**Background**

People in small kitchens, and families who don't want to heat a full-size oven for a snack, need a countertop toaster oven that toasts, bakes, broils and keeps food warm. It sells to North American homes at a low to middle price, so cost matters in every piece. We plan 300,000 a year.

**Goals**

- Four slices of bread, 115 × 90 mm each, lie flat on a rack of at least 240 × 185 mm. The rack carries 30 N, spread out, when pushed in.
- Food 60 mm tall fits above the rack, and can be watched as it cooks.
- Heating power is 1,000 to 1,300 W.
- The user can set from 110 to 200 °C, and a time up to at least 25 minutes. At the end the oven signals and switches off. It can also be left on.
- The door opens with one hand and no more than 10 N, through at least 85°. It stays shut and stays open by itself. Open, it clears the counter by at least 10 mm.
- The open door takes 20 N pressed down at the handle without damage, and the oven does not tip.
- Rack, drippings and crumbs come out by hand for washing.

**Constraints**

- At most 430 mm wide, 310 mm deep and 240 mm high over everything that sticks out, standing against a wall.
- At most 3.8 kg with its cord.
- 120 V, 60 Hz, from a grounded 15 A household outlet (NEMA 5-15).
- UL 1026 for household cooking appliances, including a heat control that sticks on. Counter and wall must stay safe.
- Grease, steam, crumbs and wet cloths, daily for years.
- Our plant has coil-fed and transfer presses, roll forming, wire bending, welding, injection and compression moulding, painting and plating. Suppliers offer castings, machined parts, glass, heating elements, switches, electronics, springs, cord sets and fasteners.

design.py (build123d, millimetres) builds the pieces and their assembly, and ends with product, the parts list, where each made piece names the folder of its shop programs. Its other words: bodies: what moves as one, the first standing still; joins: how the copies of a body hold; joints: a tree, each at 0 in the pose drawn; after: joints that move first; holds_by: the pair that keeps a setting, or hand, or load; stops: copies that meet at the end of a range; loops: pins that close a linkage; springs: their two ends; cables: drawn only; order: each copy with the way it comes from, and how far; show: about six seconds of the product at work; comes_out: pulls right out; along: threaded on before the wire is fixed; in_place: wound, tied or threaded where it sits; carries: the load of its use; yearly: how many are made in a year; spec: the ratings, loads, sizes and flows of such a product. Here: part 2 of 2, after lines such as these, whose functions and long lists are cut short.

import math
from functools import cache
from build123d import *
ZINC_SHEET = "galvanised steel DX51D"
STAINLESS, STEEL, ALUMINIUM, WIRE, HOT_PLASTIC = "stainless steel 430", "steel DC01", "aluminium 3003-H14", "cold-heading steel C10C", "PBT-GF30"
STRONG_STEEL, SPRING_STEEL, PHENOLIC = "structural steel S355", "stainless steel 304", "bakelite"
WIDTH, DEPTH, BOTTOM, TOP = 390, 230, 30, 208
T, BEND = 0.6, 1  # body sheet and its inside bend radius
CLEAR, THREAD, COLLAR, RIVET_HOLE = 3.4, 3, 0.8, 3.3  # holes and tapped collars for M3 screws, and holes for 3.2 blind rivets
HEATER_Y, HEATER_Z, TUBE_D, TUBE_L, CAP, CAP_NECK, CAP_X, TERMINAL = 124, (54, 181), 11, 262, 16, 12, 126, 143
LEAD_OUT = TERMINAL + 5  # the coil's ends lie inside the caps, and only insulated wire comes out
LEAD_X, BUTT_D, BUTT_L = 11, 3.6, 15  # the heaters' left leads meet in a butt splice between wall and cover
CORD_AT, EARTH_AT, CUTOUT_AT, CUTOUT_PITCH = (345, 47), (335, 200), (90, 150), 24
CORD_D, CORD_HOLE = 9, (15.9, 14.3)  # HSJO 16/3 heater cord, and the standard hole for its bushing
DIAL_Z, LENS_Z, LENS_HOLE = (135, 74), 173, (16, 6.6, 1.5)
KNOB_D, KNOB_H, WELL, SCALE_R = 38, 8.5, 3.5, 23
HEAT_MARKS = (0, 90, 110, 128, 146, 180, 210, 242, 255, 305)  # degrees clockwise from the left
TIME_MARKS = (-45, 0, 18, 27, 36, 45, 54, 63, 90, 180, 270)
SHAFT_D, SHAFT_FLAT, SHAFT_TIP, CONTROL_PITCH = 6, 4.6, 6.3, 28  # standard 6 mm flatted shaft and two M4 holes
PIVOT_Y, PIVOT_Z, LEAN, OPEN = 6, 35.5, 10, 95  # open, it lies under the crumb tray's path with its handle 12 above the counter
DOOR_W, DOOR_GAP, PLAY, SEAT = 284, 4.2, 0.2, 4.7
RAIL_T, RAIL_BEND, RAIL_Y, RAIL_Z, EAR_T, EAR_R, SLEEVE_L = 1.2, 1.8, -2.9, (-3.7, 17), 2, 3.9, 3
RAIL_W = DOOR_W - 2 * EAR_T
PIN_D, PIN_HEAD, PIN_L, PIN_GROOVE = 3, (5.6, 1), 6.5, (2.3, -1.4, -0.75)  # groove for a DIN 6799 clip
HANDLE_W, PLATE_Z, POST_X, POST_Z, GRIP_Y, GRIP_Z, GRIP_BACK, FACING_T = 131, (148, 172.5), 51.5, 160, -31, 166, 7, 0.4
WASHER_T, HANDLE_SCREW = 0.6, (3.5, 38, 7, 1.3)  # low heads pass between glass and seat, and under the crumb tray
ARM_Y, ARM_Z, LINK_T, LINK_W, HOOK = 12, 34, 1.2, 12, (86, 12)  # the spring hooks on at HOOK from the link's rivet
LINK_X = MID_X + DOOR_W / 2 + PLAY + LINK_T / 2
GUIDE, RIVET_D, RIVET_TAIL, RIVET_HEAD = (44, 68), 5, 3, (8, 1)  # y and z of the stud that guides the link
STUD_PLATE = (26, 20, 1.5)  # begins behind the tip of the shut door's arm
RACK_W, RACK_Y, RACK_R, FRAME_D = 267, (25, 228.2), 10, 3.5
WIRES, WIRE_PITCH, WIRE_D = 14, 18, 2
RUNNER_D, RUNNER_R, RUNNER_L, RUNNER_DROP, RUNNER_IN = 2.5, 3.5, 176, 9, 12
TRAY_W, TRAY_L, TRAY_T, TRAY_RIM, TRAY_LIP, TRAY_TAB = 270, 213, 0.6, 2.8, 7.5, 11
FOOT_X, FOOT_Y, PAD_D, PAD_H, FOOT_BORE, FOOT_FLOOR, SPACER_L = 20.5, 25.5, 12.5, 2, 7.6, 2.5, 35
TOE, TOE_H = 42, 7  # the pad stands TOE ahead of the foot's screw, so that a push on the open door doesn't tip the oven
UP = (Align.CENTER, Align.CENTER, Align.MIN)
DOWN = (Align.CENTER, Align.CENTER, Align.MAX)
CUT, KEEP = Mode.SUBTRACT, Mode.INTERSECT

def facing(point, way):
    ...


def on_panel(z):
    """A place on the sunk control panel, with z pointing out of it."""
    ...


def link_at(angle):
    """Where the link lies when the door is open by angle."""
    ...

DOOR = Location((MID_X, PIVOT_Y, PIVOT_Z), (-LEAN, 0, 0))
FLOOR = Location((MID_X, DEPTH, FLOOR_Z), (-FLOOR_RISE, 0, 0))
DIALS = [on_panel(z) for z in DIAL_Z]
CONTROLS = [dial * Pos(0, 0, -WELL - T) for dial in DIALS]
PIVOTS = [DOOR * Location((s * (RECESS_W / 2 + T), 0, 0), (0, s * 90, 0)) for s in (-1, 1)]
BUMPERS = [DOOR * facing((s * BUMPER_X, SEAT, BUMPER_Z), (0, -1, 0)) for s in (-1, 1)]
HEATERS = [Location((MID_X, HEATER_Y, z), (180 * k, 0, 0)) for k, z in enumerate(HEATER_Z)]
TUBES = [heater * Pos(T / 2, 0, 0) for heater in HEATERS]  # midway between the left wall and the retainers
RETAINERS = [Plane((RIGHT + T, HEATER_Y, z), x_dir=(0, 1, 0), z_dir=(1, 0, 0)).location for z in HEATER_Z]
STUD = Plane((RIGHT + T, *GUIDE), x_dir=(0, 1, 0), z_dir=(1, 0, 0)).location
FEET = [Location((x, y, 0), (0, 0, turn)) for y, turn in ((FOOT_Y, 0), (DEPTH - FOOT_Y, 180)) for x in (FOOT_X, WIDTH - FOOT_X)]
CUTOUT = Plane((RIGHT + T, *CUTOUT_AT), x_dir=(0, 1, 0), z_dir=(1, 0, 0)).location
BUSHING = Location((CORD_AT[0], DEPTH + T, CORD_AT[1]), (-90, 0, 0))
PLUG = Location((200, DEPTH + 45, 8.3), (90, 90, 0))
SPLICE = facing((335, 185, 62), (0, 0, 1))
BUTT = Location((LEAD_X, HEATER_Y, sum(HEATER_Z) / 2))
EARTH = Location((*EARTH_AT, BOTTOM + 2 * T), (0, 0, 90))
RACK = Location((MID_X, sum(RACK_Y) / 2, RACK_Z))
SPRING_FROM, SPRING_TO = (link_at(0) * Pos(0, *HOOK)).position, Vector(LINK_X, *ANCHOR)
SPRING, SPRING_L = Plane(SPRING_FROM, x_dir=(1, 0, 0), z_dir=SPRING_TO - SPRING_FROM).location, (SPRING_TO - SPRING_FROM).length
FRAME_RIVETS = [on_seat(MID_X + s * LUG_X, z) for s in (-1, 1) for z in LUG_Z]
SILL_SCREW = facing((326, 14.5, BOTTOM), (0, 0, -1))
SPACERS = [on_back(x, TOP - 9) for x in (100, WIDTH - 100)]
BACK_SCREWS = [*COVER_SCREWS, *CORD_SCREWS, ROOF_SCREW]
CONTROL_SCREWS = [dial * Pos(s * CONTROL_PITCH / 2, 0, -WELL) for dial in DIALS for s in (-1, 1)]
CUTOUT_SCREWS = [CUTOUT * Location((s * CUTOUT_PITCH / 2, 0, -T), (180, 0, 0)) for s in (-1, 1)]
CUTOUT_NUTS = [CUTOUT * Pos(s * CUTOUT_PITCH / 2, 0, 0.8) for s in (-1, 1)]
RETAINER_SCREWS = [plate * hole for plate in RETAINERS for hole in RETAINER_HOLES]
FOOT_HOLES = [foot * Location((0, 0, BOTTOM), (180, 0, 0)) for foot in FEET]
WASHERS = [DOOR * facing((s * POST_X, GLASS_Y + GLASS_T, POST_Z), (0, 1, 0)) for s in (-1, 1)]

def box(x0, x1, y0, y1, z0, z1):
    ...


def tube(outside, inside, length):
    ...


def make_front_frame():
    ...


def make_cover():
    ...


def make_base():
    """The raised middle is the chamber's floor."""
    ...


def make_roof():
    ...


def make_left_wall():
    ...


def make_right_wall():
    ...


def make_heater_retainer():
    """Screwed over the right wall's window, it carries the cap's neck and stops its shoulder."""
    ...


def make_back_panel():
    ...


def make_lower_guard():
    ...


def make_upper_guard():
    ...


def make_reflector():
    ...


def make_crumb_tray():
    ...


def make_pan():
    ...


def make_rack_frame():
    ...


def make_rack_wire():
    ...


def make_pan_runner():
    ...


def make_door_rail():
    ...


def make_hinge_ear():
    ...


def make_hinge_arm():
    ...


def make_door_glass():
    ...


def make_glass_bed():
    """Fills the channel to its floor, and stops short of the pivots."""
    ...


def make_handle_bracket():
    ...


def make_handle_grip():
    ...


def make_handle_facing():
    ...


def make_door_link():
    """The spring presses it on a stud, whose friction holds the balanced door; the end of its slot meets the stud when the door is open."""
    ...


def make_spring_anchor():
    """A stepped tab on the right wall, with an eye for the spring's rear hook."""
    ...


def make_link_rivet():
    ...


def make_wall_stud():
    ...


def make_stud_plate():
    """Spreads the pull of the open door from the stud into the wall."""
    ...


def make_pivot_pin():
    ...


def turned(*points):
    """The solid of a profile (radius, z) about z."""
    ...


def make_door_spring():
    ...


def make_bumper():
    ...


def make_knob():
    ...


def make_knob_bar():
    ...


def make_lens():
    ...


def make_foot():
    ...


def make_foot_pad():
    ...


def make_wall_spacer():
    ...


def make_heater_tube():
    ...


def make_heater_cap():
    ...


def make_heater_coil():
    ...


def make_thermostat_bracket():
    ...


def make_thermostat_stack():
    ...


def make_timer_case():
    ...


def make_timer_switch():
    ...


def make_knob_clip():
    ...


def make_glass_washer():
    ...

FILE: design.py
def make_splice_cap():
    return turned((3.2, 0), (4, 0), (4, 9), (2.8, 11), (2.8, 20), (0, 20), (0, 19), (2, 19), (2, 11), (3.2, 9))


def make_splice_barrel():
    return turned((0, 11), (2, 11), (2, 19), (0, 19))  # crimped shut on three wires


def make_butt_splice():
    with BuildPart() as barrel:  # crimped shut on two wires
        Cylinder(BUTT_D / 2, BUTT_L)
    return barrel.part

def make_butt_sleeve():
    return tube(BUTT_D + 1.4, BUTT_D, BUTT_L + 20).moved(Pos(0, 0, -BUTT_L / 2 - 10))  # laps both leads' braid


def make_control_shaft():
    with BuildPart() as shaft:
        with Locations((0, 0, -8)):
            Cylinder(SHAFT_D / 2, 8 + WELL + T + SHAFT_TIP, align=UP)
        add(box(-4, 4, SHAFT_FLAT - SHAFT_D / 2, 4, 1, 20), mode=CUT)
    return shaft.part


def make_cutout():
    with BuildPart() as cutout:  # half-inch disc type
        with BuildSketch():
            SlotOverall(32, 8)
            Circle(9)
            with GridLocations(CUTOUT_PITCH, 0, 2, 1):
                Circle(CLEAR / 2, mode=CUT)
        extrude(amount=0.8)
        Cylinder(7.5, 13, align=UP)
        with Locations((0, -6, 13), (0, 6, 13)):
            Box(6.3, 0.8, 9, align=UP)
    return cutout.part


def make_neon_lamp():
    with BuildPart() as lamp:  # bulb and sleeved resistor
        Cylinder(2, 18, align=DOWN)
        fillet(lamp.edges().sort_by(Axis.Z)[-1], 1.5)
    return lamp.part


def make_cord_bushing():
    r = CORD_HOLE[0] / 2
    with BuildPart() as bushing:
        add(turned((0, -12), (r - 0.9, -12), (r + 0.5, -2 * T - 0.2), (r - 0.1, -2 * T - 0.2), (r - 0.1, 0), (0, 0)))
        Box(20, CORD_HOLE[1] - 0.2, 30, mode=KEEP)
        Cylinder(r + 1.5, 8, align=UP)
        Cylinder(CORD_D / 2, 30, mode=CUT)
    return bushing.part


def make_plug_body():
    with BuildPart() as body:
        for z, size in ((0, (26, 27, 8)), (5, (26, 27, 8)), (26, (15, 13, 5)), (46, (11, 11, 5))):
            with BuildSketch(Plane.XY.offset(z)):
                with Locations((0, 5.2)):
                    RectangleRounded(*size)
        loft(ruled=True)
    return body.part


def make_plug_pins():
    with BuildPart() as pins:  # NEMA 5-15P
        with GridLocations(12.7, 0, 2, 1):
            Box(1.5, 6.35, 17.5, align=DOWN)
        with Locations((0, 11.9)):
            Cylinder(4.75 / 2, 20.6, align=DOWN)
    return pins.part


def make_earth_terminal():
    with BuildPart() as terminal:
        add(tube(8, 4.3, 1.6))
        add(box(3, 8, -2, 2, 0, 1.6))
        with Locations((10.5, 0, 2.1)):
            Cylinder(2.1, 7, rotation=(0, 90, 0))
    return terminal.part


def screw(d, length, head, high, point=0.15):
    """A screw with a domed head and a cross recess."""
    with BuildPart() as shape:
        add(turned((0, -length), (d / 2 - point * d / 2, -length), (d / 2, point * d - length), (d / 2, 0), (head / 2, 0), (head / 2, 0.45 * high), (0.3 * head, high), (0, high)))
        with BuildSketch(Plane.XZ, Plane.YZ):
            Polygon((-0.5 * d, high), (-0.15 * d, high - 0.6 * d), (0.15 * d, high - 0.6 * d), (0.5 * d, high))
        extrude(amount=0.12 * d, both=True, mode=CUT)
    return shape.part


def nut(d, flats, high):
    with BuildPart() as shape:
        with BuildSketch():
            RegularPolygon(flats / 2, 6, major_radius=False)
            Circle(d / 2, mode=CUT)
        extrude(amount=high)
    return shape.part


def make_frame_rivet():
    """A 3.2 blind rivet, as set from the front."""
    back = -2 * T
    return turned((0, back - 4.5), (1.5, back - 4.5), (1.7, back - 3.2), (2.3, back - 1.3), (2.2, back), (1.6, back), (1.6, 0), (3.2, 0), (3.2, 0.45), (2.2, 1), (1, 1.2), (1, 0.4), (0, 0.4))  # with its mandrel


def make_e_clip():
    with BuildPart() as clip:
        add(tube(6, 2.3, 0.6))
        add(box(-0.97, 0.97, -4, 0, 0, 1), mode=CUT)
    return clip.part


if __name__ == "__main__":
    HERE, GRIP = Location(), DOOR * Pos(0, GRIP_Y, GRIP_Z)
    m3_screw = screw(THREAD, 6, 5.6, 2.4)
    knob, bar, shaft, cap, rod, runner = make_knob(), make_knob_bar(), make_control_shaft(), make_heater_cap(), make_rack_wire(), make_pan_runner()
    foot, pad, pin = make_foot(), make_foot_pad(), make_pivot_pin()
    runner_x = (WIRES - 1) * WIRE_PITCH / 2 + (WIRE_D + RUNNER_D) / 2 - 0.03
    assembly = Compound(children=[
        HERE * make_base(),  # Base-1
        HERE * make_left_wall(),  # Left wall-1
        HERE * make_right_wall(),  # Right wall-1
        HERE * make_roof(),  # Roof-1
        HERE * make_front_frame(),  # Front frame-1
        HERE * make_cover(),  # Cover-1
        HERE * make_back_panel(),  # Back panel-1
        HEATERS[0] * make_lower_guard(),  # Lower guard-1
        HEATERS[1] * make_upper_guard(),  # Upper guard-1
        Pos(HEATERS[1].position) * make_reflector(),  # Reflector-1
        *[h * make_heater_tube() for h in TUBES],  # Heater tube
        *[h * make_heater_coil() for h in TUBES],  # Heater coil
        *[h * Rot(0, 0, turn) * cap for h in TUBES for turn in (0, 180)],  # Heater cap
        *[r * make_heater_retainer() for r in RETAINERS],  # Heater retainer
        FLOOR * make_crumb_tray(),  # Crumb tray-1
        RACK * make_rack_frame(),  # Rack frame-1
        *[RACK * Pos((k - (WIRES - 1) / 2) * WIRE_PITCH, 0, (FRAME_D + WIRE_D) / 2 - 0.03) * rod for k in range(WIRES)],  # Rack wire
        *[RACK * Rot(0, 0, turn) * Pos(-runner_x, 0, 0) * runner for turn in (0, 180)],  # Pan runner
        RACK * Pos(0, 0, RUNNER_D / 2 - RUNNER_DROP) * make_pan(),  # Pan-1
        DOOR * make_door_rail(),  # Door rail-1
        DOOR * Pos(-DOOR_W / 2, 0, 0) * make_hinge_ear(),  # Hinge ear-1
        DOOR * Pos(RAIL_W / 2, 0, 0) * make_hinge_arm(),  # Hinge arm-1
        DOOR * make_door_glass(),  # Door glass-1
        DOOR * make_glass_bed(),  # Glass bed-1
        DOOR * make_handle_bracket(),  # Handle bracket-1
        GRIP * make_handle_grip(),  # Handle grip-1
        GRIP * make_handle_facing(),  # Handle facing-1
        *[w * make_glass_washer() for w in WASHERS],  # Glass washer
        *[w * Pos(0, 0, WASHER_T) * screw(*HANDLE_SCREW, 0.8) for w in WASHERS],  # Handle screw
        *[p * pin for p in PIVOTS],  # Pivot pin
        *[p * Pos(0, 0, -T - DOOR_GAP) * tube(6, 3.2, SLEEVE_L) for p in PIVOTS],  # Pivot sleeve
        *[p * Pos(0, 0, PIN_GROOVE[1] + 0.02) * Rot(0, 0, 180) * make_e_clip() for p in PIVOTS],  # Pivot clip
        link_at(0) * make_door_link(),  # Door link-1
        link_at(0) * facing((-LINK_T / 2 - PLAY, 0, 0), (1, 0, 0)) * make_link_rivet(),  # Link rivet-1
        STUD * make_stud_plate(),  # Stud plate-1
        STUD * Pos(0, 0, STUD_PLATE[2]) * make_wall_stud(),  # Wall stud-1
        SPRING * Location((0, 0, SPRING_L), (90, 0, 0)) * make_spring_anchor(),  # Spring anchor-1
        SPRING * make_door_spring(),  # Door spring-1
        *[b * make_bumper() for b in BUMPERS],  # Bumper
        CONTROLS[0] * make_thermostat_bracket(),  # Thermostat bracket-1
        CONTROLS[0] * make_thermostat_stack(),  # Thermostat stack-1
        CONTROLS[0] * shaft,  # Thermostat shaft-1
        CONTROLS[1] * make_timer_case(),  # Timer case-1
        CONTROLS[1] * make_timer_switch(),  # Timer switch-1
        CONTROLS[1] * shaft,  # Timer shaft-1
        *[d * knob for d in DIALS],  # Knob
        *[d * make_knob_clip() for d in DIALS],  # Knob clip
        *[d * Pos(0, 0, KNOB_H) * bar for d in DIALS],  # Knob bar
        on_panel(LENS_Z) * make_lens(),  # Lens-1
        on_panel(LENS_Z) * make_neon_lamp(),  # Neon lamp-1
        CUTOUT * make_cutout(),  # Thermal cutout-1
        SPLICE * make_splice_cap(),  # Splice cap-1
        SPLICE * make_splice_barrel(),  # Splice barrel-1
        BUTT * make_butt_splice(),  # Butt splice-1
        BUTT * make_butt_sleeve(),  # Butt sleeve-1
        BUSHING * make_cord_bushing(),  # Cord bushing-1
        PLUG * make_plug_body(),  # Plug body-1
        PLUG * make_plug_pins(),  # Plug pins-1
        EARTH * Location((0, 0, -T), (180, 0, 0)) * screw(4, 8, 8, 3.1),  # Earth screw-1
        *[EARTH * Pos(0, 0, z) * tube(8, 4.3, 0.5) for z in (0, 2.1)],  # Earth washer
        EARTH * Location((0, 0, 0.5), (0, 0, 90)) * make_earth_terminal(),  # Earth terminal-1
        EARTH * Pos(0, 0, 2.6) * nut(4, 7, 3.2),  # Earth nut-1
        *[f * foot for f in FEET],  # Foot
        *[f * Pos(0, -TOE, 0) * pad for f in FEET],  # Foot pad
        *[s * make_wall_spacer() for s in SPACERS],  # Wall spacer
        *[r * make_frame_rivet() for r in FRAME_RIVETS],  # Frame rivet
        SILL_SCREW * m3_screw,  # Sill screw-1
        *[s * m3_screw for s in BACK_SCREWS],  # Back screw
        *[s * m3_screw for s in RETAINER_SCREWS],  # Retainer screw
        *[s * m3_screw for s in CUTOUT_SCREWS],  # Cutout screw
        *[n * tube(6, 3.2, 0.4) for n in CUTOUT_NUTS],  # Cutout washer
        *[n * Pos(0, 0, 0.4) * nut(3, 5.5, 2.4) for n in CUTOUT_NUTS],  # Cutout nut
        *[s * Pos(0, 0, FOOT_FLOOR) * m3_screw for s in SPACERS],  # Spacer screw
        *[h * Pos(0, 0, FOOT_FLOOR) * m3_screw for h in FOOT_HOLES],  # Foot screw
        *[s * screw(4, 5, 8, 3.1) for s in CONTROL_SCREWS],  # Control screw
    ])

def copies(name, *numbers):
    """Names of copies: one number counts them from 1, two give the first and the last."""
    return [f"{name}-{k}" for k in range(numbers[0] if numbers[1:] else 1, numbers[-1] + 1)]


def made(name, material, finish, **more):
    return {name: {"folder": name.lower().replace(" ", "_"), "material": material, "finish": finish, **more}}


def bought(name, unit, material, finish, grams, **more):
    return {name: {"bought": unit, "material": material, "finish": finish, "grams": grams, **more}}


def point(place, *offset):
    return list((place * Pos(*offset)).position)


def way(place, *direction):
    return list((place * Pos(*direction)).position - place.position)


def put(names, side, travel=30):
    return {"put": names, "from": list(side), "travel": travel}


def lead(finish, *ends, d=2.4):
    """A wire through places (location, offset, direction)."""
    return {"d": d, "finish": finish, "through": [["body", point(place, *at), way(place, *to)] for place, at, to in ends]}


HEATER = "quartz tube heating element 60 V 575 W, 11 x 292, with ceramic caps and leads"
THERMOSTAT = "adjustable bimetal oven thermostat with a current-warmed blade, opens at 50-140 C, 250 V 16 A, 6 mm flatted shaft"  # warmed through the wall's slots, and calibrated to give 95-230 C in the chamber
TIMER = "clockwork oven timer switch with bell, 30 min and stay-on, 250 V 15 A, 6 mm flatted shaft"
CRIMP_SPLICE = "insulated closed-end crimp splice for three wires to 16 AWG, 150 C"  # hangs on its wires
BUTT_SPLICE = "high-temperature butt crimp splice for 16 AWG, in a glass-braid sleeve, 450 C"  # hangs on its wires
MAINS_PLUG = "NEMA mains plug 5-15P, 0.9 m rubber heater cord HSJO 16/3, 15 A"
M4_HOLES = [{"male": False, "d": 4, "pitch": 0.7, "from": [s * CONTROL_PITCH / 2, 0, 0], "to": [s * CONTROL_PITCH / 2, 0, -5]} for s in (-1, 1)]
X, Y, Z, NX, NY, NZ = (1, 0, 0), (0, 1, 0), (0, 0, 1), (-1, 0, 0), (0, -1, 0), (0, 0, -1)

DOOR_OUT, DOOR_IN, DOOR_UP = way(DOOR, *NY), way(DOOR, *Y), way(DOOR, *Z)
HEAT, TIME, LAMP, FIXED = *CONTROLS, on_panel(LENS_Z), Location()
RACK_PARTS = ["Rack frame-1", *copies("Rack wire", WIRES), *copies("Pan runner", 2)]

product = {
    "name": "Toaster oven",
    "yearly": 300000,
    "pieces": {
        **made("Base", ZINC_SHEET, "zinc steel"),
        **made("Left wall", ZINC_SHEET, "zinc steel"),
        **made("Right wall", ZINC_SHEET, "zinc steel"),
        **made("Roof", ZINC_SHEET, "zinc steel"),
        **made("Back panel", ZINC_SHEET, "zinc steel"),
        **made("Front frame", STAINLESS, "stainless steel"),
        **made("Cover", STEEL, "black paint"),
        **made("Lower guard", STAINLESS, "stainless steel"),
        **made("Upper guard", STAINLESS, "stainless steel"),
        **made("Reflector", STAINLESS, "stainless steel"),
        **made("Heater retainer", ZINC_SHEET, "zinc steel"),
        **made("Crumb tray", ALUMINIUM, "aluminium"),
        **made("Rack frame", WIRE, "chrome"),
        **made("Rack wire", WIRE, "chrome"),
        **made("Pan runner", WIRE, "chrome"),
        **made("Pan", ALUMINIUM, "aluminium"),
        **made("Door rail", STRONG_STEEL, "black paint"),
        **made("Hinge ear", STEEL, "black paint"),
        **made("Hinge arm", STRONG_STEEL, "black paint"),
        **made("Handle bracket", PHENOLIC, "black plastic"),
        **made("Handle grip", HOT_PLASTIC, "black plastic"),
        **made("Handle facing", STAINLESS, "stainless steel", flexible=True),
        **made("Pivot pin", WIRE, "zinc steel"),
        **made("Door link", STRONG_STEEL, "zinc steel"),
        **made("Link rivet", WIRE, "zinc steel", set=True),
        **made("Wall stud", WIRE, "zinc steel", set=True),
        **made("Stud plate", ZINC_SHEET, "zinc steel"),
        **made("Spring anchor", ZINC_SHEET, "zinc steel"),
        **made("Door spring", SPRING_STEEL, "stainless steel"),
        **made("Bumper", "silicone", "grey rubber"),
        **made("Knob", "PA6 V0", "black plastic"),
        **made("Knob bar", "PC-ABS", "chrome"),
        **made("Lens", "PC V0", "#d0181e plastic"),
        **made("Foot", HOT_PLASTIC, "black plastic"),
        **made("Foot pad", "silicone", "light grey rubber"),
        **made("Wall spacer", HOT_PLASTIC, "black plastic"),
        **bought("Door glass", "toughened glass pane 279 x 172 x 3.2, two holes of 5, ground edges", "glass", "clear", 384),
        **bought("Glass bed", "high-temperature silicone adhesive", "silicone", "black rubber", 7),
        **bought("Glass washer", "PTFE shoulder washer, bore 3.6, flange 9 x 0.6, neck 4.6 x 2.4", "PTFE", "white plastic", 0.1),
        **bought("Pivot sleeve", "round spacer M3 x 3, bore 3.2, outside 6, unplated steel", "steel", "black paint", 0.5),
        **bought("Knob clip", "barbed D-spring clip for a 6 mm flatted shaft", "spring steel", "blackened steel", 0.25),
        **bought("Heater tube", HEATER, "quartz glass", "#9a9a96 plastic", 18),
        **bought("Heater coil", HEATER, "nickel-chromium wire", "nickel", 12),
        **bought("Heater cap", HEATER, "steatite ceramic", "white ceramic", 9),
        **bought("Thermostat bracket", THERMOSTAT, "zinc steel", "zinc steel", 14, threads=M4_HOLES),
        **bought("Thermostat stack", THERMOSTAT, "steatite ceramic", "white ceramic", 9),  # with its steel leaves and tabs
        **bought("Thermostat shaft", THERMOSTAT, "brass", "brass", 4),
        **bought("Timer case", TIMER, "zinc steel", "zinc steel", 85, threads=M4_HOLES),
        **bought("Timer switch", TIMER, "phenolic plastic", "black plastic", 8),
        **bought("Timer shaft", TIMER, "zinc steel", "zinc steel", 4),
        **bought("Thermal cutout", "one-shot ceramic disc thermal cut-out, 240 C, 250 V 16 A", "steatite ceramic", "white ceramic", 8),  # about 50 K over its seat at the 230 C mark
        **bought("Neon lamp", "neon indicator lamp 120 V 0.1 W with series resistor", "glass", "clear", 0.5),
        **bought("Cord bushing", "two-part snap-in cord bushing for 1.2 sheet, hole 15.9 x 14.3, cord 9", "PA6", "black plastic", 3),
        **bought("Splice cap", CRIMP_SPLICE, "PA66", "white plastic", 0.4),
        **bought("Splice barrel", CRIMP_SPLICE, "copper, tinned", "tin", 0.8),
        **bought("Butt splice", BUTT_SPLICE, "steel, nickel-plated", "nickel", 0.7),
        **bought("Butt sleeve", BUTT_SPLICE, "glass fibre", "white fabric", 0.3),
        **bought("Plug body", MAINS_PLUG, "PVC", "black plastic", 20),
        **bought("Plug pins", MAINS_PLUG, "brass", "brass", 7),
        **bought("Earth terminal", "bare ring terminal 2.5 mm2, M4", "copper, tinned", "tin", 1.2),
        **bought("Earth washer", "toothed lock washer DIN 6798 M4", "spring steel", "zinc steel", 0.2),
        "Earth screw": {"bought": "ISO7045 M4x8"},
        "Earth nut": {"bought": "ISO4032 M4"},
        "Control screw": {"bought": "ISO7045 M4x5"},
        **bought("Cutout washer", "toothed lock washer DIN 6798 M3", "spring steel", "zinc steel", 0.06),
        "Cutout nut": {"bought": "ISO4032 M3"},
        **bought("Frame rivet", "ISO 15979 blind rivet 3.2 x 6, dome head, steel", "mild steel", "zinc steel", 0.6, set=True),
        "Pivot clip": {"bought": "DIN6799 2.3"},
        **bought("Handle screw", "wafer-head tapping screw 3.5 x 38, head 7 x 1.3", "steel", "zinc steel", 2.6, threads=[{"male": True, "d": HANDLE_SCREW[0], "pitch": -1.3, "from": [0, 0, 0], "to": [0, 0, -HANDLE_SCREW[1]]}]),
        **{f"{use} screw": {"bought": "ISO7045 M3x6"} for use in ("Sill", "Back", "Retainer", "Cutout", "Spacer", "Foot")},
    },
    "bodies": {
        "body": ["Base-1"],
        "door": ["Door rail-1", "Hinge ear-1", "Hinge arm-1", "Link rivet-1", "Door glass-1", "Glass bed-1", "Handle bracket-1", "Handle grip-1", "Handle facing-1", *copies("Pivot sleeve", 2), *copies("Glass washer", 2), *copies("Handle screw", 2)],
        "link": ["Door link-1"],
        "rack": RACK_PARTS,
        "pan": ["Pan-1"],
        "tray": ["Crumb tray-1"],
        "heat dial": ["Thermostat shaft-1", "Knob-1", "Knob clip-1", "Knob bar-1"],
        "time dial": ["Timer shaft-1", "Knob-2", "Knob clip-2", "Knob bar-2"],
    },
    "joins": [
        *[[rod, "Rack frame-1", "weld"] for rod in copies("Rack wire", WIRES)],  # resistance-welded at the crossings, then plated
        ["Pan runner-1", "Rack wire-1", "weld"], ["Pan runner-2", f"Rack wire-{WIRES}", "weld"],
        ["Hinge ear-1", "Door rail-1", "weld"], ["Hinge arm-1", "Door rail-1", "weld"],  # TIG, round the channel's end
        ["Pivot sleeve-1", "Hinge ear-1", "weld"], ["Pivot sleeve-2", "Hinge arm-1", "weld"],  # projection-welded on a locating pin
        *[[wall, sheet, "weld"] for wall in ("Left wall-1", "Right wall-1") for sheet in ("Base-1", "Roof-1")],  # spot-welded on their flanges
        ["Stud plate-1", "Right wall-1", "weld"], ["Spring anchor-1", "Right wall-1", "weld"],  # spot-welded
        ["Glass bed-1", "Door rail-1", "glue"], ["Glass bed-1", "Door glass-1", "glue"],
        ["Handle facing-1", "Handle grip-1", "snap"],
        ["Link rivet-1", "Hinge arm-1", "stake"], ["Wall stud-1", "Right wall-1", "stake"],
        *[[piece, "Front frame-1", "snap"] for piece in ("Lens-1", *copies("Bumper", 2))],
        ["Neon lamp-1", "Lens-1", "glue"], *[["Cord bushing-1", sheet, "snap"] for sheet in ("Back panel-1", "Base-1")],
        ["Knob clip-1", "Thermostat shaft-1", "clamp"], ["Knob clip-2", "Timer shaft-1", "clamp"],
        *[[f"Knob clip-{k}", f"Knob-{k}", "press"] for k in (1, 2)],  # barbed
        *[[f"Knob bar-{k}", f"Knob-{k}", "glue"] for k in (1, 2)],
        *[[f"Foot pad-{k}", f"Foot-{k}", "press"] for k in (1, 2, 3, 4)],
    ],
    "joints": [
        {"name": "door", "type": "hinge", "on": "body", "moves": "door", "at": point(DOOR, 0, 0, 0), "axis": X, "range": [0, OPEN], "holds_by": ["Door link-1", "Wall stud-1"]},  # stays where it is let go; from about 20 degrees the spring shuts it
        {"name": "link", "type": "hinge", "on": "door", "moves": "link", "at": point(link_at(0), 0, 0, 0), "axis": X},
        {"name": "rack", "type": "slide", "on": "body", "moves": "rack", "at": point(RACK, 0, 0, 0), "axis": NY, "range": [0, 150], "after": {"door": OPEN}, "comes_out": True},
        {"name": "pan", "type": "slide", "on": "rack", "moves": "pan", "at": point(RACK, 0, 0, -RUNNER_DROP), "axis": NY, "range": [0, 150], "after": {"door": OPEN}, "comes_out": True},
        {"name": "tray", "type": "slide", "on": "body", "moves": "tray", "at": point(FLOOR, 0, -TRAY_L / 2, 0), "axis": way(FLOOR, *NY), "range": [0, TRAY_L], "after": {"door": OPEN}, "comes_out": True},
        {"name": "heat", "type": "hinge", "on": "body", "moves": "heat dial", "at": point(HEAT, 0, 0, 0), "axis": way(HEAT, *NZ), "range": [HEAT_MARKS[0], HEAT_MARKS[-1]], "holds_by": ["Thermostat shaft-1", "Thermostat bracket-1"]},
        {"name": "time", "type": "hinge", "on": "body", "moves": "time dial", "at": point(TIME, 0, 0, 0), "axis": way(TIME, *NZ), "range": [TIME_MARKS[0], TIME_MARKS[-1]], "holds_by": ["Timer shaft-1", "Timer case-1"]},  # stays at off and stay-on; from a set time the clockwork runs it back, 9 degrees a minute
    ],
    "stops": [
        {"joint": "door", "at": 0, "between": ["Door glass-1", "Bumper-1"]},
        {"joint": "door", "at": OPEN, "between": ["Door link-1", "Wall stud-1"]},
        {"joint": "rack", "at": 0, "between": ["Rack frame-1", "Back panel-1"]},
        {"joint": "tray", "at": 0, "between": ["Crumb tray-1", "Back panel-1"]},
    ],
    "loops": [{"between": ["link", "body"], "type": "slot", "at": [LINK_X, *GUIDE], "axis": X, "along": way(link_at(0), *Y)}],
    "springs": [{"copy": "Door spring-1", "from": ["link", list(SPRING_FROM)], "to": ["body", list(SPRING_TO)]}],
    "cables": [  # inside, 16 AWG silicone wire on sleeved 6.3 mm receptacles; to the heaters, nickel wire in mica and glass braid for 450 C
        lead("black rubber", (PLUG, (0, 5.2, 46), Z), (BUSHING, (0, 0, 8), NZ), (BUSHING, (0, 0, -12), NZ), d=CORD_D),
        lead("black rubber", (BUSHING, (2, 0, -12), NZ), (TIME, (8, -26.5, -28), Z)),  # the cord's live core to the timer
        lead("red rubber", (TIME, (-8, -26.5, -28), NZ), (FIXED, (322, 58, 85), Z), (HEAT, (-16, -20, -18), X)),  # timer to thermostat
        lead("red rubber", (HEAT, (16, -20, -13), X), (FIXED, (370, 55, 120), Y), (CUTOUT, (0, -6, 22), NZ)),  # thermostat to cut-out
        lead("white fabric", (CUTOUT, (0, 6, 22), Z), (TUBES[1], (LEAD_OUT, 0, 0), NX), (TUBES[1], (TERMINAL, 0, 0), NX)),  # cut-out to upper heater
        *[lead("white fabric", (heater, (-TERMINAL, 0, 0), NX), (heater, (-LEAD_OUT, 0, 0), NX), (FIXED, (LEAD_X, HEATER_Y, z + 9 * s), (0, 0, s)), (BUTT, (0, 0, -s * BUTT_L / 2), (0, 0, s)))
          for heater, z, s in zip(TUBES, HEATER_Z, (1, -1))],  # heaters in series, through the butt splice
        lead("white fabric", (TUBES[0], (TERMINAL, 0, 0), X), (TUBES[0], (LEAD_OUT, 0, 0), X), (SPLICE, (0, 0, 0), Z), (SPLICE, (0, 0, 11), Z)),  # lower heater to the splice
        lead("white rubber", (SPLICE, (0, 0, 11), NZ), (SPLICE, (0, 0, 0), NZ), (BUSHING, (-2, 0, -12), Z)),  # the cord's neutral core
        lead("green rubber", (BUSHING, (0, 2, -12), NZ), (FIXED, (318, 210, 42), NX), (EARTH, (0, 14, 2.6), NY)),  # the cord's earth core
        lead("red rubber", (TIME, (-8, -26.5, -28), NZ), (FIXED, (345, 70, 110), Z), (LAMP, (1, 0, -18), Z), d=1.4),  # lamp
        lead("white rubber", (LAMP, (-1, 0, -18), NZ), (FIXED, (355, 120, 100), NZ), (SPLICE, (0, 0, 0), Z), (SPLICE, (0, 0, 11), Z), d=1.4),
    ],
    "order": [
        {"put": ["Base-1"]},
        put(["Left wall-1"], Z),
        put(["Lower guard-1", "Upper guard-1", "Reflector-1"], X, 300),
        {"group": "right wall", "steps": [
            {"put": ["Right wall-1"]}, put(["Stud plate-1", "Spring anchor-1"], X), put(["Door link-1"], X), put(["Wall stud-1"], X),
            put(["Thermal cutout-1"], X), put(copies("Cutout screw", 2), NX), put(copies("Cutout washer", 2), X), put(copies("Cutout nut", 2), X)]},
        {"put": ["@right wall"], "path": [[11, 0, 0], [0, 0, 200]]},
        put(["Roof-1"], Z),
        *[{"group": f"heater {k}", "steps": [{"put": [f"Heater coil-{k}"]}, put([f"Heater tube-{k}"], X, 300), put([f"Heater cap-{2 * k - 1}"], X), put([f"Heater cap-{2 * k}"], NX)]} for k in (1, 2)],  # each comes as one unit
        put(["@heater 1"], X, 380),
        put(["@heater 2"], X, 380),
        put(copies("Heater retainer", 2), X),
        {"put": copies("Retainer screw", 2), "path": [[-15, 0, 0], [0, 0, 75], [0, -160, 0]]},
        {"put": copies("Retainer screw", 3, 4), "path": [[-15, 0, 0], [0, 0, -50], [0, -160, 0]]},
        put(["Butt splice-1", "Butt sleeve-1"], NX),  # crimped on once both heaters are in
        {"group": "front", "steps": [
            {"put": ["Front frame-1"]},
            put(["Thermostat bracket-1", "Thermostat stack-1", "Thermostat shaft-1"], way(HEAT, *NZ)), put(copies("Control screw", 2), way(HEAT, *Z)),
            put(["Timer case-1", "Timer switch-1", "Timer shaft-1"], way(TIME, *NZ)), put(copies("Control screw", 3, 4), way(TIME, *Z)),
            put(["Lens-1"], way(LAMP, *Z)), put(["Neon lamp-1"], way(LAMP, *NZ)), put(copies("Bumper", 2), DOOR_OUT)]},
        put(["@front"], NY, 80),
        put(copies("Frame rivet", 4), DOOR_OUT),
        put(["Sill screw-1"], NZ, 10),
        {"group": "rack", "steps": [{"put": ["Rack frame-1"]}, put(copies("Rack wire", WIRES), Z), put(copies("Pan runner", 2), NZ)]},
        put(["Crumb tray-1"], way(FLOOR, *NY), 240),
        put(["@rack"], NY, 240),
        put(["Pan-1"], NY, 240),
        {"group": "door", "steps": [
            {"put": ["Door rail-1"]}, put(["Hinge ear-1"], NX), put(["Hinge arm-1"], X), put(["Pivot sleeve-1"], NX), put(["Pivot sleeve-2"], X),  # painted at this point
            {"put": ["Glass bed-1"], "in_place": "poured"}, put(["Door glass-1"], DOOR_UP), put(["Handle bracket-1"], DOOR_OUT),
            put(["Handle grip-1"], DOOR_OUT), put(["Handle facing-1"], DOOR_OUT), put(copies("Glass washer", 2), DOOR_IN), put(copies("Handle screw", 2), DOOR_IN, 45)]},
        put(["@door"], NY, 60),
        {"put": ["Pivot pin-1"], "path": [[-7.5, 0, 0], [0, 40, 40]]},
        {"put": ["Pivot pin-2"], "path": [[7.5, 0, 0], [0, 50, 8]]},
        put(copies("Pivot clip", 2), DOOR_OUT),
        {"put": ["Link rivet-1"], "path": [[6, 0, 0], [0, 70, 40]]},  # set in front of the frame with the door open
        put(["Door spring-1"], X, 100),  # stretched and hooked into both eyes
        put(["Earth screw-1"], NZ, 15), put(["Earth washer-1"], Z, 15), put(["Earth terminal-1"], Z, 15), put(["Earth washer-2"], Z, 15), put(["Earth nut-1"], Z, 15),
        put(["Splice cap-1", "Splice barrel-1"], X, 70),  # the cord is threaded through the loose back panel and wired up now
        put(["Cover-1"], Y, 240),
        put(["Back panel-1"], Y),
        put([*copies("Back screw", len(BACK_SCREWS)), *copies("Wall spacer", 2), "Cord bushing-1"], Y),
        put(copies("Spacer screw", 2), Y, 50),
        put(copies("Foot", 4), NZ), put(copies("Foot screw", 4), NZ, 40), put(copies("Foot pad", 4), NZ),
        *[{"group": f"knob {k}", "steps": [{"put": [f"Knob-{k}"]}, put([f"Knob clip-{k}"], way(dial, *NZ)), put([f"Knob bar-{k}"], way(dial, *Z))]} for k, dial in enumerate(DIALS, 1)],
        *[put([f"@knob {k}"], way(dial, *Z)) for k, dial in enumerate(DIALS, 1)],
        put(["Plug body-1", "Plug pins-1"], Y),  # comes moulded on the cord
    ],
    "show": [
        {"move": {"door": OPEN}, "seconds": 1},
        {"move": {"rack": 110}, "seconds": 0.8},
        {"move": {"rack": 0}, "seconds": 0.8},
        {"move": {"door": 0}, "seconds": 1},
        {"move": {"heat": 210}, "seconds": 0.7},
        {"move": {"time": 180}, "seconds": 0.7},
        {"light": True, "move": {"time": 0}, "seconds": 1.8, "steady": True},
    ],
    "carries": [{"on": copies("Rack wire", 4, 11), "newtons": 30}],
    "spec": {"volts": 120, "watts": 1150, "hot": {"Heater coil-1": 750, "Heater coil-2": 750}, "size": [WIDTH, None, 215], "grams": 3630,  # without cord and wires
             "loads": [{"joint": "door", "newtons": 20}]},  # at the handle: as much as a 3.5 kg dish on the middle of the open door
}
